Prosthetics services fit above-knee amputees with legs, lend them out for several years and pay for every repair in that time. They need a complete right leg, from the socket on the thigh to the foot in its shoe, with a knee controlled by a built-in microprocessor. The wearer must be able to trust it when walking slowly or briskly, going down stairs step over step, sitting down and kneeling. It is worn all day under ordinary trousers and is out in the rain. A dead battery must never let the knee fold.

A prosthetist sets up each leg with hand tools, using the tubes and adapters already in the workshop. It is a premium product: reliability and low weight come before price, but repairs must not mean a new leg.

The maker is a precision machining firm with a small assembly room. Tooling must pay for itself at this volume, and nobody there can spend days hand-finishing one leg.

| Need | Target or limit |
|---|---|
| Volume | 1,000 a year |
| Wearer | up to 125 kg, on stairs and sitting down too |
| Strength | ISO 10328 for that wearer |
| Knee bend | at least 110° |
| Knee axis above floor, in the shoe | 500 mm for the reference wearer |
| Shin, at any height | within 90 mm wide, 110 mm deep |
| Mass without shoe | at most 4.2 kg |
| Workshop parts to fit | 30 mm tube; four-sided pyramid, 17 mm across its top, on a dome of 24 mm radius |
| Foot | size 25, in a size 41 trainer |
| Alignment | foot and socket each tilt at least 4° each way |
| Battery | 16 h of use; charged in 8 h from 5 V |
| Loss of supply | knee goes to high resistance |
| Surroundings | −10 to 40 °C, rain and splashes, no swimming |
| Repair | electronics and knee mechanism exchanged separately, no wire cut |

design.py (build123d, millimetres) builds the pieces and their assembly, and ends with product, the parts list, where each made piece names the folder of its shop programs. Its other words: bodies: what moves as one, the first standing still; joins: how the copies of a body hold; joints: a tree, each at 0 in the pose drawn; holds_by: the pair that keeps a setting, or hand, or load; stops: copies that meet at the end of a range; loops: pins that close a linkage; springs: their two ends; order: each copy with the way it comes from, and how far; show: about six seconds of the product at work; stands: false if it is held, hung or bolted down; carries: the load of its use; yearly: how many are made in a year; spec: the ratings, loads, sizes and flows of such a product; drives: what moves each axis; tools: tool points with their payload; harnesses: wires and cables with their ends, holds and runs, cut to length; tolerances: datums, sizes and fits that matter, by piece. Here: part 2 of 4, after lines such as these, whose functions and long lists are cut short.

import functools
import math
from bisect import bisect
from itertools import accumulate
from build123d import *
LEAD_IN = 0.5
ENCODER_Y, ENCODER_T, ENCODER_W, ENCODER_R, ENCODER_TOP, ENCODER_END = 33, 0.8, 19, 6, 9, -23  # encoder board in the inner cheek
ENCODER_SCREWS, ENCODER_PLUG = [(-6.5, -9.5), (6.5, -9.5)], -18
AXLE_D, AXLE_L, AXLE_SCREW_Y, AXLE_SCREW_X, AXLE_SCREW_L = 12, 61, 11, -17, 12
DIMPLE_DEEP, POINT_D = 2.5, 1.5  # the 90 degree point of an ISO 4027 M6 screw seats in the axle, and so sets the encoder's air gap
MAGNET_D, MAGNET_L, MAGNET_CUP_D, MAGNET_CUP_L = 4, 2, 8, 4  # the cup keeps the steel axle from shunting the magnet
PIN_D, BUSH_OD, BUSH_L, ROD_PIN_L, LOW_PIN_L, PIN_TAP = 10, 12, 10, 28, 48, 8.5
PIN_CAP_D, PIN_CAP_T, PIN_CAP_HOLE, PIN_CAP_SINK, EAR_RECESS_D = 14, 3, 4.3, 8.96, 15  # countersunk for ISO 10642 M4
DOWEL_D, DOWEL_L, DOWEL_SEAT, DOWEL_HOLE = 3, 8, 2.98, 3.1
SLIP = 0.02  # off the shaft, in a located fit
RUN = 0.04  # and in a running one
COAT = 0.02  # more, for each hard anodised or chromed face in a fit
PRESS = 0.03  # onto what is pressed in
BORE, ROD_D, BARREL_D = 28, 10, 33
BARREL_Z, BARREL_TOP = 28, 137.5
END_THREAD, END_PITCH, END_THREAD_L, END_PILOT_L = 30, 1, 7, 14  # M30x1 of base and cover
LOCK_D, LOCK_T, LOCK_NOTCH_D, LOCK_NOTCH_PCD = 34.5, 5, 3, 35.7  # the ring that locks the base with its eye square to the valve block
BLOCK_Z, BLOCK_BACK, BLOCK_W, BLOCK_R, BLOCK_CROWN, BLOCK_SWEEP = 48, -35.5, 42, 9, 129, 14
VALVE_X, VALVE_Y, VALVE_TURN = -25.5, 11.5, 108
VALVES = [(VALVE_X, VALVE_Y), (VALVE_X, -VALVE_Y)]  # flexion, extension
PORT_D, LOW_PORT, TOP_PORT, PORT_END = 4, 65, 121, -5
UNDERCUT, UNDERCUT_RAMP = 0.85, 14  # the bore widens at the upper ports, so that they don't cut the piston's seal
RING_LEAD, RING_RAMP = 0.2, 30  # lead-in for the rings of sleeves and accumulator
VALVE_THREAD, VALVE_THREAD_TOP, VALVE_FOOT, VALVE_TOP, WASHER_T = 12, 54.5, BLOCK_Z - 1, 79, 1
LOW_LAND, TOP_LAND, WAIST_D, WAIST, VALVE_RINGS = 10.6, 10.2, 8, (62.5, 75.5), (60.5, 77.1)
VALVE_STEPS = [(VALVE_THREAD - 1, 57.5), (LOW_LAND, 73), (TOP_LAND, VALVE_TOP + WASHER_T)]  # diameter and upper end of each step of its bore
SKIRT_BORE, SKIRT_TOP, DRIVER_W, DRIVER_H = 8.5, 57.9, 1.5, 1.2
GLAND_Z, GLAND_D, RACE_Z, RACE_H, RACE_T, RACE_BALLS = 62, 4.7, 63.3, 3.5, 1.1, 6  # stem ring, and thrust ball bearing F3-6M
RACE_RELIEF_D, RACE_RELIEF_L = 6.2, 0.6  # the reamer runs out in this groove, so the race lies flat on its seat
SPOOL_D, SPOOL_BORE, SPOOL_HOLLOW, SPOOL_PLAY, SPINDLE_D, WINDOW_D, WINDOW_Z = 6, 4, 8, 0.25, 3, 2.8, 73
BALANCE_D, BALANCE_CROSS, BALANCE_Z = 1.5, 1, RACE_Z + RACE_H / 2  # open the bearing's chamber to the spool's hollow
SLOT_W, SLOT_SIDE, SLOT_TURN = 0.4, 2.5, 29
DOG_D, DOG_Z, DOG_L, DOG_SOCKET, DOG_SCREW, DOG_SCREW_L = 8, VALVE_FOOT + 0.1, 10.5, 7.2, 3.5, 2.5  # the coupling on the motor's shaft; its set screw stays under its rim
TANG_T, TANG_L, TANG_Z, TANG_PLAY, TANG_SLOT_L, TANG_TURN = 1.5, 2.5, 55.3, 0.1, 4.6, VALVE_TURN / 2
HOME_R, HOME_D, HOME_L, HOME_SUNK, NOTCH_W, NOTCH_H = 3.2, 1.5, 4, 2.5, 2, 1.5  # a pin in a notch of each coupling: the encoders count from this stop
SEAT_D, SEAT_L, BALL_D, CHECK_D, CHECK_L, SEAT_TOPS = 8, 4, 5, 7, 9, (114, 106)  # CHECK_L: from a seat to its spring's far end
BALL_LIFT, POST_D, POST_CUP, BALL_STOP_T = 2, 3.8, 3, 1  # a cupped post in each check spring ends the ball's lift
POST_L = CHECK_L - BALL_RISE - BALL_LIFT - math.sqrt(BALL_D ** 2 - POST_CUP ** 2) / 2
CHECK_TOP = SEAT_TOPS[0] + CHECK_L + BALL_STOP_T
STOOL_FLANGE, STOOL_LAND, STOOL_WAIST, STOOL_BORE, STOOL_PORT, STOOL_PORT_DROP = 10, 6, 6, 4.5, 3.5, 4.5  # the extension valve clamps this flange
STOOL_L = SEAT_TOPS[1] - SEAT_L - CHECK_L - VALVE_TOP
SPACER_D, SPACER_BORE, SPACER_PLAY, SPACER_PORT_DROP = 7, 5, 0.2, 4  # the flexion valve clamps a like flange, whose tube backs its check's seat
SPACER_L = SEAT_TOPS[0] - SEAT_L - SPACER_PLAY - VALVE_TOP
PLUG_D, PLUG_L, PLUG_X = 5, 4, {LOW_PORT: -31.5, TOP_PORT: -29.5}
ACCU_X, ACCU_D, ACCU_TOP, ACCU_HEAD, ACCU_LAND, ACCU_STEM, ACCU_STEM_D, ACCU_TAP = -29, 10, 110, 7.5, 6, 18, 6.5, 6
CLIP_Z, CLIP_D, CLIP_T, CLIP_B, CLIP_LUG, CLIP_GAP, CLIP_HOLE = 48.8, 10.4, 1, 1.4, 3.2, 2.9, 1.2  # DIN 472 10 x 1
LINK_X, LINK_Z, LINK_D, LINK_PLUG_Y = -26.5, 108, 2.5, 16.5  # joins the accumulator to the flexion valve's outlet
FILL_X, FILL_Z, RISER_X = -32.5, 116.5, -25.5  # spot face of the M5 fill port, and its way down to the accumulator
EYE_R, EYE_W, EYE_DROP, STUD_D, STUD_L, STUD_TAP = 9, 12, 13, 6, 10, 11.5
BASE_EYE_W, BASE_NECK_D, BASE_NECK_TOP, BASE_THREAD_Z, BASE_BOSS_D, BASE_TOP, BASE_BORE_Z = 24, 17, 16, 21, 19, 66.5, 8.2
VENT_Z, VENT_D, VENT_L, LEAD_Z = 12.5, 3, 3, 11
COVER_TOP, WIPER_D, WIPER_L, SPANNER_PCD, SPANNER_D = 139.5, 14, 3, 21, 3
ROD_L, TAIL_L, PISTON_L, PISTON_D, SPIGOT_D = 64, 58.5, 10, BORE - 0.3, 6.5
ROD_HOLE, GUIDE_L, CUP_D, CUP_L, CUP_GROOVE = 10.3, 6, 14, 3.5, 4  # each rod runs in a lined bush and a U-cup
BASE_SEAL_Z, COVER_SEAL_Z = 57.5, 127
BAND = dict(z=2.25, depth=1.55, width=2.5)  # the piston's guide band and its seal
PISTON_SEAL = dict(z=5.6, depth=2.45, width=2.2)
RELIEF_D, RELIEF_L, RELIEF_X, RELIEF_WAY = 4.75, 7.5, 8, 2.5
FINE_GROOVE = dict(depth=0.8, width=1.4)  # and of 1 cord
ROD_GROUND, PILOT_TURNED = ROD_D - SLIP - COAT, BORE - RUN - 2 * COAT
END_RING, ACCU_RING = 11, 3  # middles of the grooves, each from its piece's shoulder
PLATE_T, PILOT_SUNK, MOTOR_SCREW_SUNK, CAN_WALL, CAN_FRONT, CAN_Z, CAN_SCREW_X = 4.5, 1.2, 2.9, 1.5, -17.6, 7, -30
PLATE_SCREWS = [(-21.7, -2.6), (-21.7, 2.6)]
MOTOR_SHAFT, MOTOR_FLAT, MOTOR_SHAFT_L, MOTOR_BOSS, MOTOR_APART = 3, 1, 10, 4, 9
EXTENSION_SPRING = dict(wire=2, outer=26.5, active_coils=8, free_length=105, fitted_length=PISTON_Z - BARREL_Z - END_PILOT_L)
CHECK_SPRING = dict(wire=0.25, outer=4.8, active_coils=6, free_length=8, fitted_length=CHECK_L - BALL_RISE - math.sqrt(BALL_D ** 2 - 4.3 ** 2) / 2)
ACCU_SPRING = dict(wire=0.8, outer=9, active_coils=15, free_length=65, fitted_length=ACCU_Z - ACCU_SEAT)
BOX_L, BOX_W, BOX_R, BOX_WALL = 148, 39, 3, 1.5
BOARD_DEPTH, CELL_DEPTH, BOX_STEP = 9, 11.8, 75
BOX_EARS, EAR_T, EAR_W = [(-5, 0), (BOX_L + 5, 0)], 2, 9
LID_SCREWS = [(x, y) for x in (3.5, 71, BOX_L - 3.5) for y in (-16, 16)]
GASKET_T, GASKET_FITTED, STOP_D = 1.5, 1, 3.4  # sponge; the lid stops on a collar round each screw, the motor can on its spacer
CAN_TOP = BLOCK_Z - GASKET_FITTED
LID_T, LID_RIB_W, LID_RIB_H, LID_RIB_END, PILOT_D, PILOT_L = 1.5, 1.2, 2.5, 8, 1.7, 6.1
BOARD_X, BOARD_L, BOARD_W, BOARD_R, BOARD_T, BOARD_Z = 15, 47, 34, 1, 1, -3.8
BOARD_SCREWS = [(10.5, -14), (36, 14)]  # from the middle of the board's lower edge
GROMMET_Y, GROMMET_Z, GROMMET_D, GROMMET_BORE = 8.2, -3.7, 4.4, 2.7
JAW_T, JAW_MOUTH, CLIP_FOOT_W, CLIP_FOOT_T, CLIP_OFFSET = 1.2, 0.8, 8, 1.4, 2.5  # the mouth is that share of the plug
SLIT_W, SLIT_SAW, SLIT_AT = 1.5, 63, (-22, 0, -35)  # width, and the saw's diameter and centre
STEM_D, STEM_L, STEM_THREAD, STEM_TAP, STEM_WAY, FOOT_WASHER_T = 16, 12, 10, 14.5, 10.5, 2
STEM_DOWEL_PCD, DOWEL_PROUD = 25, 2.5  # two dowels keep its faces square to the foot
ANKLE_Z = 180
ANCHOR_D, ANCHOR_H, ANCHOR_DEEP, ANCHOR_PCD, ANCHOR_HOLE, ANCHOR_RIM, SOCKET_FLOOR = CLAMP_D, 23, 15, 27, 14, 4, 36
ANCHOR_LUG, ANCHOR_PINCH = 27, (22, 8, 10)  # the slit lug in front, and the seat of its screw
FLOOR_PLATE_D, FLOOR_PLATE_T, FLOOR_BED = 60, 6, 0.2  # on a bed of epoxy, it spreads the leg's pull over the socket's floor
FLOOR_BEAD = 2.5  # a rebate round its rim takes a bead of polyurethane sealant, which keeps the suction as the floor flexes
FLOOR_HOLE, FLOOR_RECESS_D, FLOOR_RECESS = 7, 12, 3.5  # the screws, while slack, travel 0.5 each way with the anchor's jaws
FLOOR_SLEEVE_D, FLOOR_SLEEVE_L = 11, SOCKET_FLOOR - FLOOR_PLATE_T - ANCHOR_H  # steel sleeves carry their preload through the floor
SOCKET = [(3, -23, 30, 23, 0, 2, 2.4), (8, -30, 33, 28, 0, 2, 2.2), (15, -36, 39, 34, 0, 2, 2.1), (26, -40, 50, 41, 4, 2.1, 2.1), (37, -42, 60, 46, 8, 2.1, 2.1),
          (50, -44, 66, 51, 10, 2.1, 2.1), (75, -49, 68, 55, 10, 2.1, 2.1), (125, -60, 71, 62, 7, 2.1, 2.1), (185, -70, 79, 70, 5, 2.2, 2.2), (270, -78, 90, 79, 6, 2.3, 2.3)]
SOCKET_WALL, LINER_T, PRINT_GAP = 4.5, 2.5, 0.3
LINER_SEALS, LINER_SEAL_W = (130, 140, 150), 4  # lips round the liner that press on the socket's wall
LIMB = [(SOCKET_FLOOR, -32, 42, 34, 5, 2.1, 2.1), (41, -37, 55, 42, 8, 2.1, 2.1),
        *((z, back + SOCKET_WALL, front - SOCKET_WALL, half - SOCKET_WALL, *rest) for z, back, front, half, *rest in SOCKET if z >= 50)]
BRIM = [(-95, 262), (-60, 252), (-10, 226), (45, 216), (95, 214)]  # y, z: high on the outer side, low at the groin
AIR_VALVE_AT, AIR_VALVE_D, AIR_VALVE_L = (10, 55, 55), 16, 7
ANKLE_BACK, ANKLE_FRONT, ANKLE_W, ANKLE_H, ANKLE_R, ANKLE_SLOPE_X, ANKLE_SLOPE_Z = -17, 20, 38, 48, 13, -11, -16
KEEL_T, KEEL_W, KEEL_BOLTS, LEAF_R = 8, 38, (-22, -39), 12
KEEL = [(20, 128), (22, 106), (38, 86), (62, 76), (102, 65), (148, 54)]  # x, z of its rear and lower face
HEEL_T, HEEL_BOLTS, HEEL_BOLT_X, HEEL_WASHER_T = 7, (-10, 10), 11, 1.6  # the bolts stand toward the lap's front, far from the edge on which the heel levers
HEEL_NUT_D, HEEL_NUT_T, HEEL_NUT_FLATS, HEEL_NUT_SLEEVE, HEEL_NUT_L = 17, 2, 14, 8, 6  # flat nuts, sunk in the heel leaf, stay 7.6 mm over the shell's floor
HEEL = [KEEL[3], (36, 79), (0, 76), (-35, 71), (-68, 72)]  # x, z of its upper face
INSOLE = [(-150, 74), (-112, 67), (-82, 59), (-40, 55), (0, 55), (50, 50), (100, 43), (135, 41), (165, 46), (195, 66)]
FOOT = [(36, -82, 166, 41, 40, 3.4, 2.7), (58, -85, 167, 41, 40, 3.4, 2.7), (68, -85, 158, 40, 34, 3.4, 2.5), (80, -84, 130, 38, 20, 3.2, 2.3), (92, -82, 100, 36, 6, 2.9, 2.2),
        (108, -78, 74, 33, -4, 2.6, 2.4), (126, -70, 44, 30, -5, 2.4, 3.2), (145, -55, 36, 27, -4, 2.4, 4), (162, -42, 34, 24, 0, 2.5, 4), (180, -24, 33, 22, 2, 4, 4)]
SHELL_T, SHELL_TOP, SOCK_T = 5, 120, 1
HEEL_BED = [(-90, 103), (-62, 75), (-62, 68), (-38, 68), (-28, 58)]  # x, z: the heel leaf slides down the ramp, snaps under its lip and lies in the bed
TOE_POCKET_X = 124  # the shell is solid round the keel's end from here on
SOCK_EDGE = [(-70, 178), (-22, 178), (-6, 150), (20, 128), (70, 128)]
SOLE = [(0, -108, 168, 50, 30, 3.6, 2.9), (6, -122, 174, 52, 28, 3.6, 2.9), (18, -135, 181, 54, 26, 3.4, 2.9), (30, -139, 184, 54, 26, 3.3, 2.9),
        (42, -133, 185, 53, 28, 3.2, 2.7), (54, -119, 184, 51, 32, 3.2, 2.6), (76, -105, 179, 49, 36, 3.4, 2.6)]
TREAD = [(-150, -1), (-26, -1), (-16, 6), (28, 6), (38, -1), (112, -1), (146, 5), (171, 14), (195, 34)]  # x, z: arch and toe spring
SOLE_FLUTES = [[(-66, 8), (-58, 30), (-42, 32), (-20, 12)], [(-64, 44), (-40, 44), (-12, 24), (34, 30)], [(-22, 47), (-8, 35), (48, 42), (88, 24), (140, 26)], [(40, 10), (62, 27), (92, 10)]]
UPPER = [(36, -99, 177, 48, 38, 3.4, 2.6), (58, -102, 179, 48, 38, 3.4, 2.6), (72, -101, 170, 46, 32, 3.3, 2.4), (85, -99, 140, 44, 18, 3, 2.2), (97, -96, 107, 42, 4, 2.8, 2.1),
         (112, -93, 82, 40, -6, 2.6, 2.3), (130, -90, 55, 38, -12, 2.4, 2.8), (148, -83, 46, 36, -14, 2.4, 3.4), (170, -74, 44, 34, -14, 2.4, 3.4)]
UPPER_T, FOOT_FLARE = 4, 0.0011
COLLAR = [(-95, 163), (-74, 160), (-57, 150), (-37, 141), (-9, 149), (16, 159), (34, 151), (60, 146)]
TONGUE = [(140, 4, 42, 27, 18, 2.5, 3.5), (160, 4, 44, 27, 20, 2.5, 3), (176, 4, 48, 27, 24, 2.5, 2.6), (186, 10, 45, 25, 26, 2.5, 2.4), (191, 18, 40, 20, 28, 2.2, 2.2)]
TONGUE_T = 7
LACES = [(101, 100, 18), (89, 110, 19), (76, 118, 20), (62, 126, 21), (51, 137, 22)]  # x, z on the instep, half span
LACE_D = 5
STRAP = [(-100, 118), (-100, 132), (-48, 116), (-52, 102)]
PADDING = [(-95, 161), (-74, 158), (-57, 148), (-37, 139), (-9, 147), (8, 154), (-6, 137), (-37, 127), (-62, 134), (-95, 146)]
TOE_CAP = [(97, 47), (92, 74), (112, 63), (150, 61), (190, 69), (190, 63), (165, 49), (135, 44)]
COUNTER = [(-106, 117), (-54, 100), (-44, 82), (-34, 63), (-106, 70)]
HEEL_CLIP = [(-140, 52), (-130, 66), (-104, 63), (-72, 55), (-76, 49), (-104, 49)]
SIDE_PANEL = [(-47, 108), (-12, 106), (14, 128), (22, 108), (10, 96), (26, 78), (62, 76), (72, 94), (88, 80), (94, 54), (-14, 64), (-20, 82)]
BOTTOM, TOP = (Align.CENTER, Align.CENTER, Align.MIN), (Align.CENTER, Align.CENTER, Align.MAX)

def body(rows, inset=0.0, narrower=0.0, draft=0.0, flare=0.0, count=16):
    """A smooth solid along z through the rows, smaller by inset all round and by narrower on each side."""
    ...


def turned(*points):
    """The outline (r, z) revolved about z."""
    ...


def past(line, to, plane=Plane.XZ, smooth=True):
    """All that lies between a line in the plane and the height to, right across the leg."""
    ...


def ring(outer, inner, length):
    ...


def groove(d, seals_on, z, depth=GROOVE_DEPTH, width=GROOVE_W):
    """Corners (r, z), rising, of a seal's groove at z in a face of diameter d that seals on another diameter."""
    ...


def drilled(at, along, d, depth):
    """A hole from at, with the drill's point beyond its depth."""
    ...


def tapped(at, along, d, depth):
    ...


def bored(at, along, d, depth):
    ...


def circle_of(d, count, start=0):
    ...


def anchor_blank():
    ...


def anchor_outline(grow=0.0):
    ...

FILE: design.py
def make_socket_anchor():
    """Slit, so that the receiver is turned to the wearer's line of walking and then clamped in its thread.
    It is pinched with the four screws of its roof slack, so that both jaws are free; they are tightened to 10 N m and sealed afterwards."""
    x, seat, z = ANCHOR_PINCH
    with BuildPart() as anchor:
        add(anchor_blank())
        extrude(anchor_outline(), ANCHOR_H + 1, both=True, mode=Mode.INTERSECT)
        with Locations(*circle_of(ANCHOR_PCD, 4, 45)):
            Hole(3)
        Box(ANCHOR_LUG + 1, SLIT_W, ANCHOR_H, align=(Align.MIN, Align.CENTER, Align.MIN), mode=Mode.SUBTRACT)
        with BuildSketch(Plane.XZ.offset(-seat)):
            SlotCenterPoint((ANCHOR_LUG, z), (x, z), 9)
        extrude(amount=-15, mode=Mode.SUBTRACT)
        add([bored((x, 0, z), (0, 1, 0), 5.5, 15), bored((x, 0, z), (0, -1, 0), 5, 20)], mode=Mode.SUBTRACT)
    return anchor.part


def make_socket_plate():
    r = FLOOR_PLATE_D / 2
    with BuildPart() as plate:
        add(turned((0, -FLOOR_PLATE_T), (r - LEAD_IN, -FLOOR_PLATE_T), (r, LEAD_IN - FLOOR_PLATE_T),
                   (r, -FLOOR_BEAD), (r - FLOOR_BEAD, -FLOOR_BEAD), (r - FLOOR_BEAD, 0), (0, 0)))
        with Locations(*circle_of(ANCHOR_PCD, 4, 45)):
            CounterBoreHole(FLOOR_HOLE / 2, FLOOR_RECESS_D / 2, FLOOR_RECESS)  # ISO 7380 M6
    return plate.part


def make_socket():
    with BuildPart() as socket:
        add(body(SOCKET, count=26))
        add(bored(AIR_VALVE_AT, (0, -1, 0), AIR_VALVE_D + 12, 14))
        add(body(LIMB, count=26), mode=Mode.SUBTRACT)
        add(past(BRIM, 300, Plane.YZ), mode=Mode.SUBTRACT)
        add(bored(AIR_VALVE_AT, (0, -1, 0), AIR_VALVE_D + 2 * PRINT_GAP, 20), mode=Mode.SUBTRACT)
        extrude(anchor_outline(PRINT_GAP), ANCHOR_H, both=True, mode=Mode.SUBTRACT)
        add(bored(ANCHOR_PINCH, (0, 1, 0), 9.5, 30), mode=Mode.SUBTRACT)  # way to the anchor's pinch screw, on the inner side
        add(bored((0, 0, SOCKET_FLOOR - FLOOR_PLATE_T - FLOOR_BED), (0, 0, 1), FLOOR_PLATE_D + 2 * PRINT_GAP, FLOOR_PLATE_T + 1), mode=Mode.SUBTRACT)
        add([bored((x, y, 0), (0, 0, 1), FLOOR_SLEEVE_D + 2 * PRINT_GAP, SOCKET_FLOOR) for x, y in circle_of(ANCHOR_PCD, 4, 45)], mode=Mode.SUBTRACT)
    return socket.part


def make_liner():
    with BuildPart() as lips:
        with Locations(*[(0, 0, z) for z in LINER_SEALS]):
            Box(200, 200, LINER_SEAL_W)
        add(body(LIMB, inset=-0.7, count=26), mode=Mode.INTERSECT)
    with BuildPart() as liner:
        add(body(LIMB, inset=0.15, count=26))
        add(lips.part)
        with Locations((0, 0, LINER_T)):
            add(body(LIMB, inset=LINER_T, count=26), mode=Mode.SUBTRACT)
        with Locations((0, 0, -6)):
            add(past(BRIM, 300, Plane.YZ), mode=Mode.SUBTRACT)
    return liner.part


def make_air_valve():
    r = AIR_VALVE_D / 2
    return turned((0, -3), (3, -3), (3, -AIR_VALVE_L + 1), (r, -AIR_VALVE_L + 1), (r, 0), (r + 4, 0), (r + 4, 3), (r + 2, 5), (5, 5), (5, 7), (4, 8), (0, 8))


# ---- Foot and shoe
def make_ankle_block():
    r, floor = STEM_D / 2, -STEM_L - 0.3
    with BuildPart() as block:
        with BuildSketch() as plan:
            with Locations(((ANKLE_BACK + ANKLE_FRONT) / 2, 0)):
                Rectangle(ANKLE_FRONT - ANKLE_BACK, ANKLE_W)
            fillet(plan.vertices().group_by(Axis.X)[0], ANKLE_R)
            fillet(plan.vertices().group_by(Axis.X)[-1], 3)
        extrude(amount=-ANKLE_H)
        with BuildSketch(Plane.XZ):
            Polygon((ANKLE_BACK, ANKLE_SLOPE_Z), (ANKLE_BACK - 1, ANKLE_SLOPE_Z), (ANKLE_BACK - 1, -ANKLE_H), (ANKLE_SLOPE_X, -ANKLE_H), align=None)
        extrude(amount=ANKLE_W, both=True, mode=Mode.SUBTRACT)
        add(turned((0, 0), (r + LEAD_IN, 0), (r, -LEAD_IN), (r, floor), (STEM_WAY / 2, floor), (STEM_WAY / 2, -ANKLE_H), (0, -ANKLE_H)), mode=Mode.SUBTRACT)
        add([drilled((x, y, 0), (0, 0, -1), DOWEL_SEAT, DOWEL_L - DOWEL_PROUD + 0.7) for x, y in circle_of(STEM_DOWEL_PCD, 2, 90)], mode=Mode.SUBTRACT)
        add([bored((0, 0, z), (1, 0, 0), 8, ANKLE_FRONT) for z in KEEL_BOLTS], mode=Mode.SUBTRACT)
    return block.part


def leaf(face, thickness):
    """A carbon leaf of even thickness on the left of the line of edges face, with round corners at its free end."""
    with BuildPart() as part:
        with BuildSketch(Plane.XZ):
            with BuildLine():
                add(face)
                other = [[e @ (k / 8) + (e % (k / 8)).rotate(Axis.Z, 90) * thickness for k in range(9)] for e in face]
                for edge, points in zip(face, other):
                    Line(points[0], points[-1]) if edge.geom_type == GeomType.LINE else Spline(*points, tangents=(edge % 0, edge % 1))
                Line(face[0] @ 0, other[0][0])
                Line(face[-1] @ 1, other[-1][-1])
            make_face()
        extrude(amount=KEEL_W / 2, both=True)
        tip = (face[-1] @ 1 + other[-1][-1]) / 2
        fillet([part.edges().sort_by_distance((tip.X, side * KEEL_W / 2, tip.Y))[0] for side in (1, -1)], LEAF_R)
    return part.part


LAP = Vector(KEEL[4]) - Vector(KEEL[3])  # the straight on which keel and heel spring are bolted together
LAP_PLANE = Plane(((KEEL[3][0] + KEEL[4][0]) / 2, 0, (KEEL[3][1] + KEEL[4][1]) / 2), (LAP.X, 0, LAP.Y), (-LAP.Y, 0, LAP.X))


def make_keel_spring():
    face = [Edge.make_line((ANKLE_FRONT, ANKLE_Z - 10), KEEL[0]), Edge.make_spline([Vector(p) for p in KEEL[:4]], [Vector(0, -1), LAP.normalized()]),
            Edge.make_line(*KEEL[3:5]), Edge.make_tangent_arc(KEEL[4], LAP, KEEL[5])]
    with BuildPart() as keel:
        add(leaf(face, KEEL_T))
        add([bored((ANKLE_FRONT, 0, ANKLE_Z + z), (1, 0, 0), 8.4, KEEL_T) for z in KEEL_BOLTS], mode=Mode.SUBTRACT)
        add([LAP_PLANE * bored((HEEL_BOLT_X, y, 0), (0, 0, 1), 6.4, KEEL_T) for y in HEEL_BOLTS], mode=Mode.SUBTRACT)
    return keel.part


def make_heel_spring():
    face = [Edge.make_line(KEEL[4], KEEL[3]), Edge.make_spline([Vector(p) for p in HEEL], [-LAP.normalized(), Vector(-1, 0.15).normalized()])]
    with BuildPart() as heel:
        add(leaf(face, HEEL_T))
        add([LAP_PLANE * bored((HEEL_BOLT_X, y, 0), (0, 0, -1), HEEL_NUT_SLEEVE + 0.2, HEEL_T) for y in HEEL_BOLTS], mode=Mode.SUBTRACT)
    return heel.part


def last(rows, inset=0.0, count=16):
    return body(rows, inset, flare=FOOT_FLARE, count=count)


def above_insole(solid, lift=0.0):
    return solid - Pos(0, 0, lift) * past(INSOLE, -20)


def make_foot_shell():
    """The keel goes into the toe's pocket first; a shoehorn then leads the heel leaf under its catch."""
    with BuildPart() as room:
        add(above_insole(Pos(0, 0, -3) * last(FOOT, inset=SHELL_T), SOCK_T + SHELL_T))
        add(past(HEEL_BED, 0, smooth=False), mode=Mode.SUBTRACT)
        split(bisect_by=Plane.YZ.offset(TOE_POCKET_X), keep=Keep.BOTTOM)
    with BuildPart() as shell:
        add(above_insole(last(FOOT), SOCK_T))
        add(room.part, mode=Mode.SUBTRACT)
        add(make_keel_spring(), mode=Mode.SUBTRACT)
        add(make_heel_spring(), mode=Mode.SUBTRACT)
        split(bisect_by=Plane.XY.offset(SHELL_TOP), keep=Keep.BOTTOM)
    return shell.part


def make_sock():
    with BuildPart() as sock:
        add(above_insole(Pos(0, 0, 0.8) * last(FOOT, inset=-SOCK_T)))
        add(above_insole(last(FOOT), SOCK_T), mode=Mode.SUBTRACT)
        add(past(SOCK_EDGE, 200, smooth=False), mode=Mode.SUBTRACT)
    return sock.part


def make_shoe_sole():
    with BuildPart() as flutes:
        for line in SOLE_FLUTES:
            with BuildSketch(Plane.XZ):
                with BuildLine():
                    Polyline(*[(x, z - 2) for x, z in line], *[(x, z + 2) for x, z in line[::-1]], close=True)
                make_face()
            extrude(amount=70, both=True)
        add(last(SOLE, inset=2, count=10), mode=Mode.SUBTRACT)
    with BuildPart() as sole:
        add(last(SOLE, count=10))
        add(past(INSOLE, 120), mode=Mode.SUBTRACT)
        add(past(TREAD, -20, smooth=False), mode=Mode.SUBTRACT)
        add(flutes.part, mode=Mode.SUBTRACT)
    return sole.part


def make_shoe_upper():
    with BuildPart() as upper:
        add(above_insole(last(UPPER)))
        with Locations((0, 0, -2)):
            add(last(UPPER, inset=UPPER_T), mode=Mode.SUBTRACT)
        add(past(COLLAR, 200), mode=Mode.SUBTRACT)
    return upper.part


def overlay(outline, thickness, y0=-60, y1=60, rows=UPPER, count=16):
    """A patch on the shoe's upper or sole."""
    with BuildPart() as patch:
        with BuildSketch(Plane.XZ.offset(-y0)):
            with BuildLine():
                Polyline(*outline, close=True)
            make_face()
        extrude(amount=y1 - y0, dir=(0, 1, 0))
        add(last(rows, -thickness, count), mode=Mode.INTERSECT)
        add(last(rows, 0, count), mode=Mode.SUBTRACT)
    return patch.part


def make_shoe_strap():
    return overlay(STRAP, 1.5)


def make_shoe_collar():
    return overlay(PADDING, 2.5)


def make_shoe_toe_cap():
    return overlay(TOE_CAP, 1)


def make_shoe_counter():
    return overlay(COUNTER, 1)


def make_shoe_heel_clip():
    return overlay(HEEL_CLIP, 1, rows=SOLE, count=10)


def make_shoe_panel_right():
    return overlay(SIDE_PANEL, 1, -60, -5)


def make_shoe_panel_left():
    return overlay(SIDE_PANEL, 1, 5, 60)


def make_shoe_tongue():
    with BuildPart() as tongue:
        add(body(TONGUE, count=10))
        with Locations((-TONGUE_T - 1, 0, 0)):
            add(body(TONGUE, inset=-1, count=10), mode=Mode.SUBTRACT)
    return tongue.part


def make_shoe_lace():
    """Crossed over the instep, with a bow at the top and two ends hanging."""
    x, z, _ = LACES[-1]
    zigzag = [(px - 3, half * (-1) ** k, pz - 1) for k, (px, pz, half) in enumerate(LACES)]
    knot = (x + 3, 0, z + 5)
    runs = [[knot, *zigzag[::-1], *[(px, -py, pz + 1) for px, py, pz in zigzag], (x + 2, -1, z + 4)],
            [knot, (x + 2, -6, z + 38), (x + 9, -8, z + 24), (x + 17, -10, z + 32), (x + 6, -3, z + 9)],
            [knot, (x + 30, -8, z - 12), (x + 50, -14, z - 24), (x + 56, -24, z - 38)],
            [knot, (x + 8, -28, z - 8), (x + 13, -43, z - 38), (x + 13, -50, z - 66)]]
    with BuildPart() as lace:
        with Locations(*{p for run in runs for p in run}):
            Sphere(LACE_D / 2 + 0.4)
        for run in runs:
            for a, b in zip(run, run[1:]):
                add(bored(a, Vector(b) - Vector(a), LACE_D, math.dist(a, b)))
    return lace.part


# ---- Damper
def cylinder_blank():
    """The outside of the barrel with its valve block."""
    corner = BLOCK_BACK + BLOCK_R, BLOCK_W / 2 - BLOCK_R
    turn = math.atan2(corner[1], corner[0]) - math.acos((BARREL_D / 2 - BLOCK_R) / math.hypot(*corner))
    on_barrel = BARREL_D / 2 * math.cos(turn), BARREL_D / 2 * math.sin(turn)
    behind = BLOCK_BACK - 5, on_barrel[1] - (BLOCK_BACK - 5 - on_barrel[0]) / math.tan(turn) - 0.2
    with BuildPart() as blank:
        with BuildSketch(Plane.XZ) as side:
            with Locations((BLOCK_BACK, BLOCK_Z)):
                Rectangle(60, BLOCK_CROWN - BLOCK_Z, align=(Align.MIN, Align.MIN))
            fillet(side.vertices().sort_by_distance((BLOCK_BACK, BLOCK_CROWN))[0], BLOCK_SWEEP)
        extrude(amount=BLOCK_W / 2, both=True)
        fillet([e for e in blank.edges() if abs(e.center().Y) > BLOCK_W / 2 - 1 and e.center().Z > BLOCK_Z + 1 and e.center().X < BLOCK_BACK + 59], BLOCK_R)
        with BuildSketch():
            with BuildLine():
                ThreePointArc(on_barrel, (BARREL_D / 2, 0), (on_barrel[0], -on_barrel[1]))
                Polyline(on_barrel, behind, (behind[0], -behind[1]), (on_barrel[0], -on_barrel[1]))
            make_face()
        extrude(amount=BARREL_TOP, dir=(0, 0, 1), mode=Mode.INTERSECT)
        add(bored((0, 0, BARREL_Z), (0, 0, 1), BARREL_D, BARREL_TOP - BARREL_Z))
    return blank.part


def ring_mouths():
    """Where an O-ring enters a bore of the valve block, and that bore's diameter."""
    return [((ACCU_X, 0, BLOCK_Z), ACCU_D), *(((x, y, z), d) for x, y in VALVES for (_, z), (d, _) in zip(VALVE_STEPS, VALVE_STEPS[1:]))]

def make_cylinder():
    """Bending: lower port, flexion spool, check, upper port. Straightening: upper port, check, extension spool, lower port.
    The accumulator hangs between the flexion spool and its check, where neither stroke builds pressure."""
    r, core = END_THREAD / 2, (END_THREAD - END_PITCH) / 2
    end = [(r, 0), (r, END_THREAD_L + 0.3), (core, END_THREAD_L + 0.3), (core, END_THREAD_L + 2), (BORE / 2, END_THREAD_L + 2.5)]
    ramp = UNDERCUT / math.tan(math.radians(UNDERCUT_RAMP))
    undercut = [(BORE / 2, TOP_PORT - ramp), (BORE / 2 + UNDERCUT, TOP_PORT), (BORE / 2, TOP_PORT + ramp)]
    up, forward = (0, 0, 1), (1, 0, 0)
    with BuildPart() as cylinder:
        add(cylinder_blank())
        add(turned((0, BARREL_Z), *[(r, BARREL_Z + z) for r, z in end], *undercut, *[(r, BARREL_TOP - z) for r, z in end[::-1]], (0, BARREL_TOP)), mode=Mode.SUBTRACT)
        for (x, y), seat in zip(VALVES, SEAT_TOPS):
            steps = [(VALVE_THREAD, VALVE_THREAD_TOP + 1), *VALVE_STEPS, (SEAT_D, seat)]
            add([bored((x, y, BLOCK_Z), up, d, top - BLOCK_Z) for d, top in steps], mode=Mode.SUBTRACT)
            for z, plug in PLUG_X.items():
                add(drilled((BLOCK_BACK, y, z), forward, PORT_D + 0.2, PORT_END - BLOCK_BACK), mode=Mode.SUBTRACT)
                add(bored((plug, y, z), (-1, 0, 0), PLUG_D, 10), mode=Mode.SUBTRACT)
        add(bored((*VALVES[0], SEAT_TOPS[0]), up, CHECK_D, CHECK_TOP - SEAT_TOPS[0]), mode=Mode.SUBTRACT)
        add(drilled((*VALVES[1], SEAT_TOPS[1]), up, PORT_D, TOP_PORT + 2.5 - SEAT_TOPS[1]), mode=Mode.SUBTRACT)
        add([bored((ACCU_X, 0, BLOCK_Z), up, ACCU_D, ACCU_TOP - BLOCK_Z), bored((ACCU_X, 0, CLIP_Z), up, CLIP_D, CLIP_T + 0.1)], mode=Mode.SUBTRACT)
        for mouth, d in ring_mouths():
            with Locations(mouth):
                Cone(d / 2 + RING_LEAD, d / 2, RING_LEAD / math.tan(math.radians(RING_RAMP)), align=BOTTOM, mode=Mode.SUBTRACT)
        link = LINK_X, LINK_PLUG_Y, LINK_Z
        add([bored(link, (0, -1, 0), LINK_D, LINK_PLUG_Y), bored(link, (0, 1, 0), PLUG_D, 10)], mode=Mode.SUBTRACT)
        fill = FILL_X, 0, FILL_Z
        add([bored(fill, (-1, 0, 0), 10, 4), tapped(fill, forward, 5, 6.5), drilled((RISER_X, 0, ACCU_TOP), up, LINK_D, FILL_Z - ACCU_TOP)], mode=Mode.SUBTRACT)
        add([tapped((x, y, BLOCK_Z), up, 2.5, 6.5) for x, y in PLATE_SCREWS], mode=Mode.SUBTRACT)
    return cylinder.part


def end_spigot(mouth, way):
    """Corners (r, z) of the thread's end, pilot and ring groove by which base and cover enter the barrel, from its mouth inward."""
    pilot = PILOT_TURNED
    corners = [(END_THREAD / 2, END_THREAD_L - 1), (pilot / 2, END_THREAD_L), *groove(pilot, BORE, END_RING), (pilot / 2, END_PILOT_L - 0.8), (pilot / 2 - 0.4, END_PILOT_L)]
    return [(r, mouth + way * z) for r, z in corners]


def rod_gland(seal, top):
    """Corners (r, z), rising, of a U-cup's groove and of the guide bush's seat above it."""
    return [*groove(ROD_HOLE, ROD_D, seal, (CUP_D - ROD_D) / 2, CUP_GROOVE), (ROD_HOLE / 2, top - GUIDE_L), (BUSH_OD / 2, top - GUIDE_L), (BUSH_OD / 2, top - 0.3), (BUSH_OD / 2 + 0.3, top)]


def base_blank():
    r, neck, boss = END_THREAD / 2, BASE_NECK_D / 2, BASE_BOSS_D / 2
    return turned((0, -EYE_R), (r + 0.5, -EYE_R), (r + 0.5, EYE_R), (neck, EYE_R), (neck, BASE_NECK_TOP), (r, BASE_THREAD_Z), *end_spigot(BARREL_Z, 1),
                  (boss, BARREL_Z + END_PILOT_L), (boss, BASE_TOP - 1), (boss - 1, BASE_TOP), *rod_gland(BASE_SEAL_Z, BASE_TOP)[::-1], (ROD_HOLE / 2, BASE_BORE_Z), (0, BASE_BORE_Z))


def make_cylinder_base():
    with BuildPart() as base:
        add(base_blank())
        with BuildSketch(Plane.XZ):
            Rectangle(BARREL_D + 2, 2 * EYE_R)
            with Locations((0, EYE_R)):
                SlotOverall(4 * EYE_R, 2 * EYE_R, rotation=90, mode=Mode.SUBTRACT)
            Circle(BUSH_OD / 2)
        extrude(amount=BARREL_D, both=True, mode=Mode.SUBTRACT)
        with GridLocations(0, BASE_EYE_W + 10, 1, 2):
            Box(BARREL_D, 10, 2 * EYE_R, mode=Mode.SUBTRACT)
        add(bored((0, 0, VENT_Z), (1, 0, 0), VENT_D, 10), mode=Mode.SUBTRACT)  # vent under the tail rod
    return base.part


def make_lock_ring():
    with BuildPart() as lock:
        add(ring(LOCK_D, END_THREAD, LOCK_T))
        with Locations(*circle_of(LOCK_NOTCH_PCD, 4, 45)):
            Hole(LOCK_NOTCH_D / 2)  # for a hook spanner
    return lock.part


def make_cylinder_cover():
    r, thread, low = BARREL_D / 2, END_THREAD / 2, BARREL_TOP - END_PILOT_L
    with BuildPart() as cover:
        add(turned((r, BARREL_TOP), (thread - 0.8, BARREL_TOP), (thread - 0.8, BARREL_TOP - 2), (thread, BARREL_TOP - 2), *end_spigot(BARREL_TOP, -1),
                   (ROD_HOLE / 2 + LEAD_IN, low), (ROD_HOLE / 2, low + LEAD_IN), *rod_gland(COVER_SEAL_Z, COVER_TOP - WIPER_L),
                   (WIPER_D / 2, COVER_TOP - WIPER_L), (WIPER_D / 2, COVER_TOP - 0.3), (WIPER_D / 2 + 0.3, COVER_TOP), (r - 1, COVER_TOP), (r, COVER_TOP - 1)))
        add([drilled((x, y, COVER_TOP), (0, 0, -1), SPANNER_D, SPANNER_D) for x, y in circle_of(SPANNER_PCD, 2, 90)], mode=Mode.SUBTRACT)  # for a pin spanner
    return cover.part


def stud(z, length):
    """Corners (r, z) of an M6 stud that hangs from z, from its tip up to its relief."""
    r = STUD_D / 2
    return [(0, z - length), (r - 0.7, z - length), (r, z - length + 0.7), (r, z - 2), (r - 0.7, z - 2), (r - 0.7, z)]


def make_piston_rod():
    r, spigot = ROD_GROUND / 2, (SPIGOT_D - SLIP) / 2
    with BuildPart() as rod:
        add(turned(*stud(2 - PISTON_L, STUD_L + 2), (spigot, 2 - PISTON_L), (spigot, 0), (r, 0), (r, ROD_L - 1), (r - 0.4, ROD_L), (0, ROD_L)))
        add(tapped((0, 0, ROD_L), (0, 0, -1), STUD_D, STUD_TAP), mode=Mode.SUBTRACT)
    return rod.part


def make_tail_rod():
    r = ROD_GROUND / 2
    with BuildPart() as rod:
        add(turned((0, -TAIL_L), (r - 0.8, -TAIL_L), (r, 2 - TAIL_L), (r, 0), (0, 0)))
        add(tapped((0, 0, 0), (0, 0, -1), STUD_D, STUD_TAP), mode=Mode.SUBTRACT)
    return rod.part


def make_piston():
    """The relief valve in it lets the knee give when a shut flexion valve is overloaded."""
    d, hole = PISTON_D, SPIGOT_D / 2
    with BuildPart() as piston:
        add(turned((hole, 0), (d / 2 - 0.3, 0), (d / 2, 0.3), *groove(d, BORE, **BAND), *groove(d, BORE, **PISTON_SEAL),
                   (d / 2, PISTON_L - 2), (d / 2 - 2, PISTON_L), (hole + 0.3, PISTON_L), (hole, PISTON_L - 0.3)))
        with Locations((RELIEF_X, 0)):
            Hole(RELIEF_WAY / 2)
        add(drilled((RELIEF_X, 0, 0), (0, 0, 1), RELIEF_D, RELIEF_L), mode=Mode.SUBTRACT)
    return piston.part


def make_rod_eye():
    with BuildPart() as eye:
        with BuildSketch(Plane.XZ):
            with BuildLine():
                turn = math.acos(EYE_R / math.hypot(EYE_W / 2, EYE_DROP)) - math.atan2(EYE_DROP, EYE_W / 2)
                x, z = EYE_R * math.cos(turn), EYE_R * math.sin(turn)
                ThreePointArc((x, z), (0, EYE_R), (-x, z))
                Polyline((x, z), (EYE_W / 2, -EYE_DROP), (-EYE_W / 2, -EYE_DROP), (-x, z))
            make_face()
            Circle(BUSH_OD / 2, mode=Mode.SUBTRACT)
        extrude(amount=EYE_W / 2, both=True)
        add(turned(*stud(-EYE_DROP, STUD_L), (0, -EYE_DROP)))
    return eye.part


def notch_line():
    """The middle of the notch whose ends meet the home pin when the valve is open and shut."""
    slack = math.degrees((NOTCH_W - HOME_D) / 2 / HOME_R)
    return Edge.make_circle(HOME_R, start_angle=slack - 90, end_angle=VALVE_TURN - slack - 90)


def make_valve_sleeve():
    """Screwed into the block, it holds spool, bearing and stem ring, so that the motors come off with the oil shut in."""
    low, top, thread, waist, guide = LOW_LAND - RUN, TOP_LAND - RUN, VALVE_THREAD / 2, WAIST_D / 2, (SPINDLE_D + RUN) / 2
    with BuildPart() as sleeve:
        add(turned((SKIRT_BORE / 2, VALVE_FOOT), (low / 2, VALVE_FOOT), (low / 2, BLOCK_Z + 0.5), (thread, BLOCK_Z + 1.2), (thread, VALVE_THREAD_TOP - 0.7), (low / 2, VALVE_THREAD_TOP),
                   *groove(low, LOW_LAND, VALVE_RINGS[0], **FINE_GROOVE), (low / 2, WAIST[0]), (waist, WAIST[0]), (waist, WAIST[1]), (top / 2, WAIST[1]),
                   *groove(top, TOP_LAND, VALVE_RINGS[1], **FINE_GROOVE), (top / 2, VALVE_TOP - 0.3), (top / 2 - 0.3, VALVE_TOP), (SPOOL_D / 2, VALVE_TOP),
                   (SPOOL_D / 2, RACE_Z + RACE_RELIEF_L), (RACE_RELIEF_D / 2, RACE_Z + RACE_RELIEF_L), (RACE_RELIEF_D / 2, RACE_Z),
                   (GLAND_D / 2, RACE_Z), (GLAND_D / 2, GLAND_Z), (guide, GLAND_Z), (guide, SKIRT_TOP), (SKIRT_BORE / 2, SKIRT_TOP)))
        add([bored((-WAIST_D, 0, WINDOW_Z), (1, 0, 0), WINDOW_D, 2 * WAIST_D), bored((0, -HOME_R, SKIRT_TOP), (0, 0, 1), HOME_D + 0.05, HOME_SUNK)], mode=Mode.SUBTRACT)
        with Locations((0, 0, VALVE_FOOT)):
            Box(VALVE_THREAD, DRIVER_W, 2 * DRIVER_H, mode=Mode.SUBTRACT)
    return sleeve.part


def spool_blank(stock=0.0):
    r, stem, shoulder, top = (SPOOL_D - SLIP) / 2 + stock, (SPINDLE_D - SLIP) / 2 + stock, RACE_Z + RACE_H, VALVE_TOP - SPOOL_PLAY
    return turned((0, TANG_Z), (stem - 0.3, TANG_Z), (stem, TANG_Z + LEAD_IN), (stem, shoulder), (r, shoulder), (r, top), (0, top))


def make_valve_spool():
    """Hollow at the top. The windows open fully for swing; the slots beside them meter finely for stance.
    Both are in opposed pairs, so the oil gives no side load. The balance holes keep the same pressure under the shoulder as over it,
    so the oil thrusts on the thin stem alone, and always onto the bearing: 18 N at 25 bar."""
    with BuildPart() as spool:
        add(spool_blank())
        add([drilled((0, 0, VALVE_TOP - SPOOL_PLAY), (0, 0, -1), SPOOL_BORE, SPOOL_HOLLOW), bored((-SPOOL_D, 0, WINDOW_Z), (1, 0, 0), WINDOW_D, 2 * SPOOL_D)], mode=Mode.SUBTRACT)
        add([drilled((0, 0, VALVE_TOP), (0, 0, -1), BALANCE_D, VALVE_TOP - RACE_Z - RACE_T), bored((-SPINDLE_D, 0, BALANCE_Z), (1, 0, 0), BALANCE_CROSS, 2 * SPINDLE_D)], mode=Mode.SUBTRACT)
        with Locations((0, 0, WINDOW_Z)):
            with PolarLocations(SLOT_SIDE + 2, 2, SLOT_TURN):
                Box(4, SPOOL_D, SLOT_W, mode=Mode.SUBTRACT)
        with Locations((0, 0, TANG_Z)):
            with PolarLocations(TANG_T / 2 + 1, 2, TANG_TURN + 90):
                Box(2, SPOOL_D, 2 * TANG_L, mode=Mode.SUBTRACT)
    return spool.part


def make_valve_coupling():
    """Fast on the motor's shaft; the spool's tang floats in its slot."""
    r = DOG_D / 2
    with BuildPart() as coupling:
        add(turned((0, 0), (r, 0), (r, DOG_L - 0.3), (r - 0.3, DOG_L), (0, DOG_L)))
        add([bored((0, 0, 0), (0, 0, 1), MOTOR_SHAFT, DOG_SOCKET), bored((0, 0, DOG_SCREW), (0, 1, 0), 2.5, DOG_D)], mode=Mode.SUBTRACT)
        with BuildSketch(Plane.XY.offset(DOG_L)):
            SlotArc(notch_line(), NOTCH_W)
        extrude(amount=-NOTCH_H, mode=Mode.SUBTRACT)
        with BuildSketch(Plane.XY.offset(DOG_L)):
            SlotOverall(TANG_SLOT_L, TANG_T + TANG_PLAY, rotation=TANG_TURN)
        extrude(amount=-TANG_L, mode=Mode.SUBTRACT)
    return coupling.part


def make_check_seat():
    r = (SEAT_D + PRESS) / 2
    return turned((PORT_D / 2, 0), (r, 0), (r, SEAT_L - 0.8), (r - 0.25, SEAT_L), (PORT_D / 2, SEAT_L))


def ball_post(*foot):
    """A check spring's seat at z = 0, on the corners (r, z) of its foot, with the post that stops the ball."""
    with BuildPart() as part:
        add(turned(*foot, (POST_D / 2, 0), (POST_D / 2, POST_L), (0, POST_L)))
        with Locations((0, 0, POST_L)):
            Cone(0, POST_CUP / 2, POST_CUP / 2, align=TOP, mode=Mode.SUBTRACT)
    return part.part


def make_ball_stop():
    r = CHECK_D / 2 - 0.1
    return ball_post((0, -BALL_STOP_T), (r, -BALL_STOP_T), (r, 0))


def make_check_stool():
    """Straightening oil passes outside ball, spring and waist, and then through the ports into the foot: none has to cross the coils."""
    flange, r, waist, land = STOOL_FLANGE / 2, SEAT_D / 2 - 0.1, STOOL_WAIST / 2, STOOL_LAND - STOOL_L
    with BuildPart() as stool:
        add(ball_post((0, -STOOL_L), (flange, -STOOL_L), (flange, WASHER_T - STOOL_L), (r, WASHER_T - STOOL_L), (r, land), (waist, land + 1), (waist, 0)))
        add([drilled((0, 0, -STOOL_L), (0, 0, 1), STOOL_BORE, STOOL_L - STOOL_PORT_DROP + 2), bored((-SEAT_D, 0, -STOOL_PORT_DROP), (1, 0, 0), STOOL_PORT, 2 * SEAT_D)], mode=Mode.SUBTRACT)
    return stool.part


def make_seat_spacer():
    """Braking the extension presses the flexion check's seat away from its shoulder, onto this tube. The side ports keep the accumulator's way open."""
    flange, r, bore = STOOL_FLANGE / 2, SPACER_D / 2, SPACER_BORE / 2
    with BuildPart() as spacer:
        add(turned((bore, 0), (flange, 0), (flange, WASHER_T - 0.3), (flange - 0.3, WASHER_T), (r, WASHER_T), (r, SPACER_L - 0.3), (r - 0.3, SPACER_L), (bore, SPACER_L)))
        add(bored((0, -SEAT_D, SPACER_L - SPACER_PORT_DROP), (0, 1, 0), LINK_D, 2 * SEAT_D), mode=Mode.SUBTRACT)
    return spacer.part


def make_accumulator_piston():
    """While the damper is filled under vacuum, an M3 rod in the stem draws it back by the reserve; the rod comes out once the fill screw is in.
    Its nose keeps the land off the oil ways."""
    d, stem = ACCU_D - RUN - 2 * COAT, ACCU_STEM_D / 2
    with BuildPart() as piston:
        add(turned((0, -ACCU_STEM), (stem - LEAD_IN, -ACCU_STEM), (stem, LEAD_IN - ACCU_STEM), (stem, 0), (d / 2, 0), *groove(d, ACCU_D, ACCU_RING),
                   (d / 2, ACCU_LAND - LEAD_IN), (d / 2 - LEAD_IN, ACCU_LAND), (2, ACCU_LAND), (2, ACCU_HEAD), (0, ACCU_HEAD)))
        add(tapped((0, 0, -ACCU_STEM), (0, 0, 1), 3, ACCU_TAP), mode=Mode.SUBTRACT)
    return piston.part


def coil(wire, outer, fitted_length, **_):
    return ring(outer, outer - 2 * wire, fitted_length)


def make_extension_spring():
    return coil(**EXTENSION_SPRING)


def make_check_spring():
    return coil(**CHECK_SPRING)


def make_accumulator_spring():
    return coil(**ACCU_SPRING)


def can_outline(less):
    with BuildSketch() as outline:
        with Locations(((BLOCK_BACK + CAN_FRONT) / 2, 0)):
            Rectangle(CAN_FRONT - BLOCK_BACK - 2 * less, BLOCK_W - 2 * less)
        fillet(outline.vertices().group_by(Axis.X)[0], BLOCK_R - less)
        fillet(outline.vertices().group_by(Axis.X)[-1], 3.5 - less)
    return outline.sketch


def make_motor_plate():
    with BuildPart() as plate:
        extrude(can_outline(CAN_WALL + 0.2), PLATE_T)
        with Locations(*[(x, y, PLATE_T) for x, y in VALVES]):
            Hole(MOTOR_BOSS / 2 + 0.1)
            Hole(LOW_LAND / 2, PILOT_SUNK)  # the sleeves' feet locate the plate
            with GridLocations(0, MOTOR_APART, 1, 2):
                CounterBoreHole(0.9, 1.7, MOTOR_SCREW_SUNK)
        with Locations(*PLATE_SCREWS):
            Hole(1.35)
        with Locations((CAN_SCREW_X, 0)):
            Hole(1.5)
    return plate.part


def can_body(less):
    """The can's outside, or with less = its wall the room inside, both with draft."""
    bottom = CAN_Z + less
    return Solid.make_loft([Pos(0, 0, z) * can_outline(less + (CAN_TOP - z) * math.tan(math.radians(0.6))).wire() for z in (bottom, CAN_TOP)], True)


def can_holes():
    return bored((CAN_SCREW_X, 0, CAN_Z), (0, 0, 1), 3.4, CAN_WALL), bored((CAN_FRONT - 2.5, 0, LEAD_Z), (1, 0, 0), GROMMET_D, 40)


def make_motor_can():
    with BuildPart() as can:
        add(can_body(0))
        add([can_body(CAN_WALL), *can_holes()], mode=Mode.SUBTRACT)
    return can.part


def make_can_gasket():
    with BuildPart() as gasket:
        extrude(can_outline(-0.3) - can_outline(CAN_WALL + 0.2), GASKET_T)
    return gasket.part


# ---- Axle and pins
def rod(d, length):
    r, h = d / 2, length / 2
    return turned((0, -h), (r - LEAD_IN, -h), (r, 1 - h), (r, h - 1), (r - LEAD_IN, h), (0, h))


def make_knee_axle():
    with BuildPart() as axle:
        add(rod(AXLE_D - 0.01, AXLE_L))
        add(bored((0, 0, AXLE_L / 2), (0, 0, -1), MAGNET_CUP_D, MAGNET_CUP_L), mode=Mode.SUBTRACT)
        with Locations(Plane((-AXLE_D / 2, 0, AXLE_SCREW_Y), z_dir=(-1, 0, 0)).offset(-DIMPLE_DEEP)):
            Cone(0, DIMPLE_DEEP + 1, DIMPLE_DEEP + 1, align=BOTTOM, mode=Mode.SUBTRACT)
    return axle.part


def make_magnet_cup():
    r, pocket, floor = (MAGNET_CUP_D - RUN) / 2, MAGNET_D / 2 + 0.05, MAGNET_CUP_L - MAGNET_L
    return turned((0, 0), (r - 0.3, 0), (r, 0.3), (r, MAGNET_CUP_L), (pocket, MAGNET_CUP_L), (pocket, floor), (0, floor))


def pin(length):
    with BuildPart() as part:
        add(rod(PIN_D - SLIP, length))
        add([tapped((0, 0, way * length / 2), (0, 0, -way), 4, PIN_TAP) for way in (1, -1)], mode=Mode.SUBTRACT)
    return part.part


def make_rod_pin():
    return pin(ROD_PIN_L)


def make_lower_pin():
    return pin(LOW_PIN_L)


def make_pin_cap():
    r, hole, sink = PIN_CAP_D / 2, PIN_CAP_HOLE / 2, PIN_CAP_SINK / 2
    return turned((hole, 0), (r - 0.3, 0), (r, 0.3), (r, PIN_CAP_T - LEAD_IN), (r - LEAD_IN, PIN_CAP_T), (sink, PIN_CAP_T), (hole, PIN_CAP_T - sink + hole))


# ---- Electronics housing and boards
def drafted(length, width, radius, depth, draft):
    """A block with round corners that hangs from z = 0 and narrows by the draft."""
    less = depth * math.tan(math.radians(draft))
    with BuildPart() as block:
        for z, off in ((0, 0), (-depth, less)):
            with BuildSketch(Plane.XY.offset(z)):
                RectangleRounded(length - 2 * off, width - 2 * off, radius - off)
        loft(ruled=True)
    return block.part


def box_body(less):
    """The tray's outside, or with less = its wall the room inside: shallow for the board, deep for the cell."""
    with BuildPart() as block:
        with Locations((BOX_L / 2, 0)):
            add(drafted(BOX_L - 2 * less, BOX_W - 2 * less, BOX_R - less, CELL_DEPTH - less, 1))
        fillet(block.edges().group_by(Axis.Z)[0], 2.5 - less)
        add(past([(-5, less - BOARD_DEPTH), (BOX_STEP - 2 + less, less - BOARD_DEPTH), (BOX_STEP + less, less - CELL_DEPTH - 1)], -20, smooth=False), mode=Mode.SUBTRACT)
    return block.part


def tray_outside():
    with BuildPart() as outside:
        add(box_body(0))
        with BuildSketch():
            with Locations((BOX_L / 2, 0)):
                SlotCenterToCenter(BOX_EARS[1][0] - BOX_EARS[0][0], EAR_W)
            with Locations(*BOX_EARS):
                Circle(1.7, mode=Mode.SUBTRACT)
        extrude(amount=-EAR_T)
        with Locations(*LID_SCREWS):
            Cylinder(STOP_D / 2, GASKET_FITTED, align=BOTTOM)
        with Locations(*[(BOARD_X + x, y, BOARD_Z) for x, y in BOARD_SCREWS]):  # the board's bosses stand out under the floor
            Cone(2, 2.3, PILOT_L + 1.1, align=TOP)
    return outside.part


def tray_room():
    floor = BOX_WALL - BOARD_DEPTH
    with BuildPart() as room:
        add(box_body(BOX_WALL))
        for x, y in LID_SCREWS:  # screw bosses, joined to the walls
            corner = 2 * ((x > BOX_L - 10) - (x < 10))
            with Locations((x + corner, y + math.copysign(2, y))):
                add(drafted(4.6 + 2 * abs(corner), 8.6, 2.1, CELL_DEPTH, -1), mode=Mode.SUBTRACT)
        with Locations(*[(BOARD_X + x, y, floor) for x, y in BOARD_SCREWS]):
            Cone(2.3, 2.2, BOARD_Z - floor, align=BOTTOM, mode=Mode.SUBTRACT)
        with Locations(*[(x, y, GASKET_FITTED) for x, y in LID_SCREWS], *[(BOARD_X + x, y, BOARD_Z) for x, y in BOARD_SCREWS]):
            Cone(PILOT_D / 2 - 0.06, PILOT_D / 2 + 0.03, PILOT_L, align=TOP)
    return room.part


def tray_holes():
    return [bored((3, side * GROMMET_Y, GROMMET_Z), (-1, 0, 0), GROMMET_D, 40) for side in (1, -1)]


def make_housing_tray():
    with BuildPart() as tray:
        add(tray_outside())
        add([tray_room(), *tray_holes()], mode=Mode.SUBTRACT)
    return tray.part


def lid_outline(hole):
    with BuildSketch() as outline:
        with Locations((BOX_L / 2, 0)):
            RectangleRounded(BOX_L, BOX_W, BOX_R)
        with Locations(*LID_SCREWS):
            Circle(hole / 2, mode=Mode.SUBTRACT)
    return outline.sketch


def make_housing_lid():
    with BuildPart() as lid:
        extrude(lid_outline(2.4), LID_T, taper=1)
        with BuildSketch(Plane.XY.offset(LID_T)):  # ribs keep the gasket squeezed between the screws
            with Locations(*[(BOX_L / 2, side * ((BOX_W - LID_RIB_W) / 2 - 0.1)) for side in (1, -1)]):
                Rectangle(BOX_L - 2 * LID_RIB_END, LID_RIB_W)
        extrude(amount=LID_RIB_H, taper=1)
    return lid.part


def make_housing_gasket():
    with BuildSketch() as opening:
        with Locations((BOX_L / 2, 0)):
            Rectangle(BOX_L - 5, BOX_W - 5)
        with Locations(*LID_SCREWS):
            Circle(3.2, mode=Mode.SUBTRACT)
    with BuildPart() as gasket:
        extrude(lid_outline(STOP_D) - opening.sketch, GASKET_T)
    return gasket.part


def make_main_board():
    with BuildPart() as board:
        with BuildSketch():
            with Locations((BOARD_L / 2, 0)):
                RectangleRounded(BOARD_L, BOARD_W, BOARD_R)
            with Locations(*BOARD_SCREWS):
                Circle(1.35, mode=Mode.SUBTRACT)
        extrude(amount=BOARD_T)
    return board.part


def make_encoder_board():
    with BuildPart() as board:
        with BuildSketch():
            with Locations((0, (ENCODER_TOP + ENCODER_END) / 2)):
                RectangleRounded(ENCODER_W, ENCODER_TOP - ENCODER_END, ENCODER_R)
            with Locations(*ENCODER_SCREWS):
                Circle(1.1, mode=Mode.SUBTRACT)
        extrude(amount=ENCODER_T)
    return board.part


# ---- Bought parts
def screw(d, length, head, key, deep, point=0.0):
    """A shank under the head's outline (r, z), with a hexagon socket; point is the length of a cone point."""
    tip, top = point or min(0.12 * d, 0.6), head[-1][1]
    with BuildPart() as part:
        add(turned((0, -length), (d / 2 - tip, -length), (d / 2, tip - length), *head, (0, top)))
        with BuildSketch(Plane.XY.offset(top)):
            RegularPolygon(key / 2, 6, major_radius=False)
        extrude(amount=-deep, mode=Mode.SUBTRACT)
    return part.part


@functools.cache
def make_cap_screw(d, length):
    r, key = {2.5: (2.25, 2), 3: (2.75, 2.5), 4: (3.5, 3), 5: (4.25, 4), 6: (5, 5), 10: (8, 8)}[d]
    return screw(d, length, [(d / 2, 0), (r, 0), (r, 0.9 * d), (r - 0.08 * d, d)], key, 0.55 * d)


@functools.cache
def make_set_screw(d, length, point=0.0):
    return screw(d, length, [(d / 2, 0)], d / 2, 0.39 * length, point)


@functools.cache
def make_countersunk_screw(d, length):
    return screw(d, length, [(d / 2, -0.62 * d), (1.12 * d, 0)], {4: 2.5, 5: 3}[d], 0.44 * d)


@functools.cache
def make_button_screw(d, length):
    r, key = {3: (2.85, 2), 5: (4.75, 3), 6: (5.25, 4), 8: (7, 5)}[d]
    return screw(d, length, [(d / 2, 0), (r, 0), (r, 0.08 * d), (0.9 * r, 0.22 * d), (0.45 * r, 0.55 * d)], key, 0.33 * d)


@functools.cache
def make_pan_screw(d, length, pointed=False):
    r, h = {1.6: (1.6, 1.3), 2: (2, 1.6), 2.2: (2.1, 1.8)}[d]
    tip = (0.2, 0.8 * d) if pointed else (0.38 * d, 0.12 * d)
    with BuildPart() as part:
        add(turned((0, -length), (tip[0], -length), (d / 2, tip[1] - length), (d / 2, 0), (r, 0), (r, h / 2), (0.62 * r, h), (0, h)))
        with BuildSketch(Plane.XY.offset(h)):
            Rectangle(r, r / 4)
            Rectangle(r / 4, r)
        extrude(amount=-h / 2, mode=Mode.SUBTRACT)
    return part.part


@functools.cache
def make_o_ring(bore, cord=1.5):
    with BuildPart() as part:
        Torus((bore + cord) / 2, cord / 2)
    return part.part


def make_ball():
    with BuildPart() as part:
        Sphere(BALL_D / 2)
    return part.part


def make_disc(d, height):
    with BuildPart() as part:
        Cylinder(d / 2, height, align=BOTTOM)
    return part.part


def make_washer(d):
    return ring(*{4: (9, 4.3, 0.8), 6: (12, 6.4, HEEL_WASHER_T), 10: (20, 10.5, FOOT_WASHER_T)}[d])


def make_heel_nut():
    with BuildPart() as nut:
        with BuildSketch():
            Circle(HEEL_NUT_D / 2)
            Rectangle(HEEL_NUT_FLATS, HEEL_NUT_D + 1, mode=Mode.INTERSECT)
        extrude(amount=-HEEL_NUT_T)
        Cylinder(HEEL_NUT_SLEEVE / 2, HEEL_NUT_L, align=BOTTOM)
        Hole(3)
    return nut.part


def make_floor_sleeve():
    return ring(FLOOR_SLEEVE_D, FLOOR_HOLE, FLOOR_SLEEVE_L)


def clip_axis(d, **_):
    """Where the plug pair lies in its clip, whose foot is bonded at y = 0."""
    return Pos(-CLIP_OFFSET, -CLIP_FOOT_T - d / 2)


def make_plug_clip(d, length):
    """The plug pair snaps in from behind, along the wall."""
    with BuildPart() as clip:
        with BuildSketch():
            Rectangle(CLIP_FOOT_W, CLIP_FOOT_T + 0.5, align=(Align.CENTER, Align.MAX))
            with Locations(clip_axis(d)):
                Circle(d / 2 + JAW_T)
                Circle(d / 2, mode=Mode.SUBTRACT)
                Polygon((0, 0), *[(-d, side * d * math.tan(math.asin(JAW_MOUTH))) for side in (1, -1)], align=None, mode=Mode.SUBTRACT)
        extrude(amount=length / 2, both=True)
    return clip.part


def make_circlip():
    r = CLIP_D / 2
    reach, across = r - CLIP_LUG + CLIP_HOLE, CLIP_GAP / 2 + CLIP_HOLE
    turn = math.asin(across / reach)
    with BuildPart() as clip:
        with BuildSketch():
            Circle(r + CLIP_B)
            with Locations((0, -0.2 * CLIP_B)):
                Circle(r - 0.8 * CLIP_B, mode=Mode.SUBTRACT)
            with Locations(Rot(0, 0, math.degrees(turn)) * Pos(-CLIP_GAP / 4, -r)):
                Rectangle(2 * CLIP_HOLE + CLIP_GAP / 2, 2 * CLIP_LUG)
            mirror(about=Plane.YZ)
            Circle(r, mode=Mode.INTERSECT)
            Rectangle(CLIP_GAP, CLIP_D, align=(Align.CENTER, Align.MAX), mode=Mode.SUBTRACT)
            with Locations(*[(side * across, -reach * math.cos(turn)) for side in (-1, 1)]):
                Circle(CLIP_HOLE / 2, mode=Mode.SUBTRACT)
        extrude(amount=CLIP_T)
    return clip.part


def make_bush(length=BUSH_L):
    r = (BUSH_OD + PRESS) / 2
    return turned((PIN_D / 2 + 0.01, 0), (r - 0.2, 0), (r, 0.6), (r, length - 0.6), (r - 0.2, length), (PIN_D / 2 + 0.01, length))


def make_rod_seal():
    """A U-cup about z = 0; its lips face the oil, along +z."""
    r, rim, h = ROD_D / 2, CUP_D / 2, CUP_L / 2
    return turned((r + 0.1, -h), (rim - 0.1, -h), (rim + 0.15, h), (rim - 0.5, h), ((r + rim) / 2, 0), (r + 0.5, h), (r - 0.2, h))


def piston_ring(depth, width, proud, **_):
    with BuildPart() as part:
        with Locations((0, 0, 0.1 - width / 2)):
            add(ring(BORE + 2 * proud, BORE - 2 * depth, width - 0.2))
    return part.part


def make_piston_seal():
    return piston_ring(**PISTON_SEAL, proud=0.35)


def make_guide_band():
    with BuildPart() as band:
        add(piston_ring(**BAND, proud=-SLIP / 2))
        Box(1, BORE, PISTON_L, align=(Align.CENTER, Align.MIN, Align.CENTER), mode=Mode.SUBTRACT)
    return band.part


def make_thrust_race():
    return ring(SPOOL_D - SLIP, SPINDLE_D + 0.2, RACE_T)


def make_thrust_cage():
    """The balls in their cage, under the washer that turns with the spool."""
    with BuildPart() as cage:
        with Locations((0, 0, RACE_H - RACE_T)):
            add(ring(SPOOL_D - 0.2, SPINDLE_D, RACE_T))
        with Locations((0, 0, RACE_H / 2 - 0.2)):
            add(ring(SPOOL_D - 0.6, SPINDLE_D + 0.6, 0.5))
        with Locations((0, 0, RACE_H / 2 + 0.03)):
            with PolarLocations((SPOOL_D + SPINDLE_D) / 4, RACE_BALLS):
                Sphere(RACE_H / 2 - RACE_T + 0.03)
    return cage.part
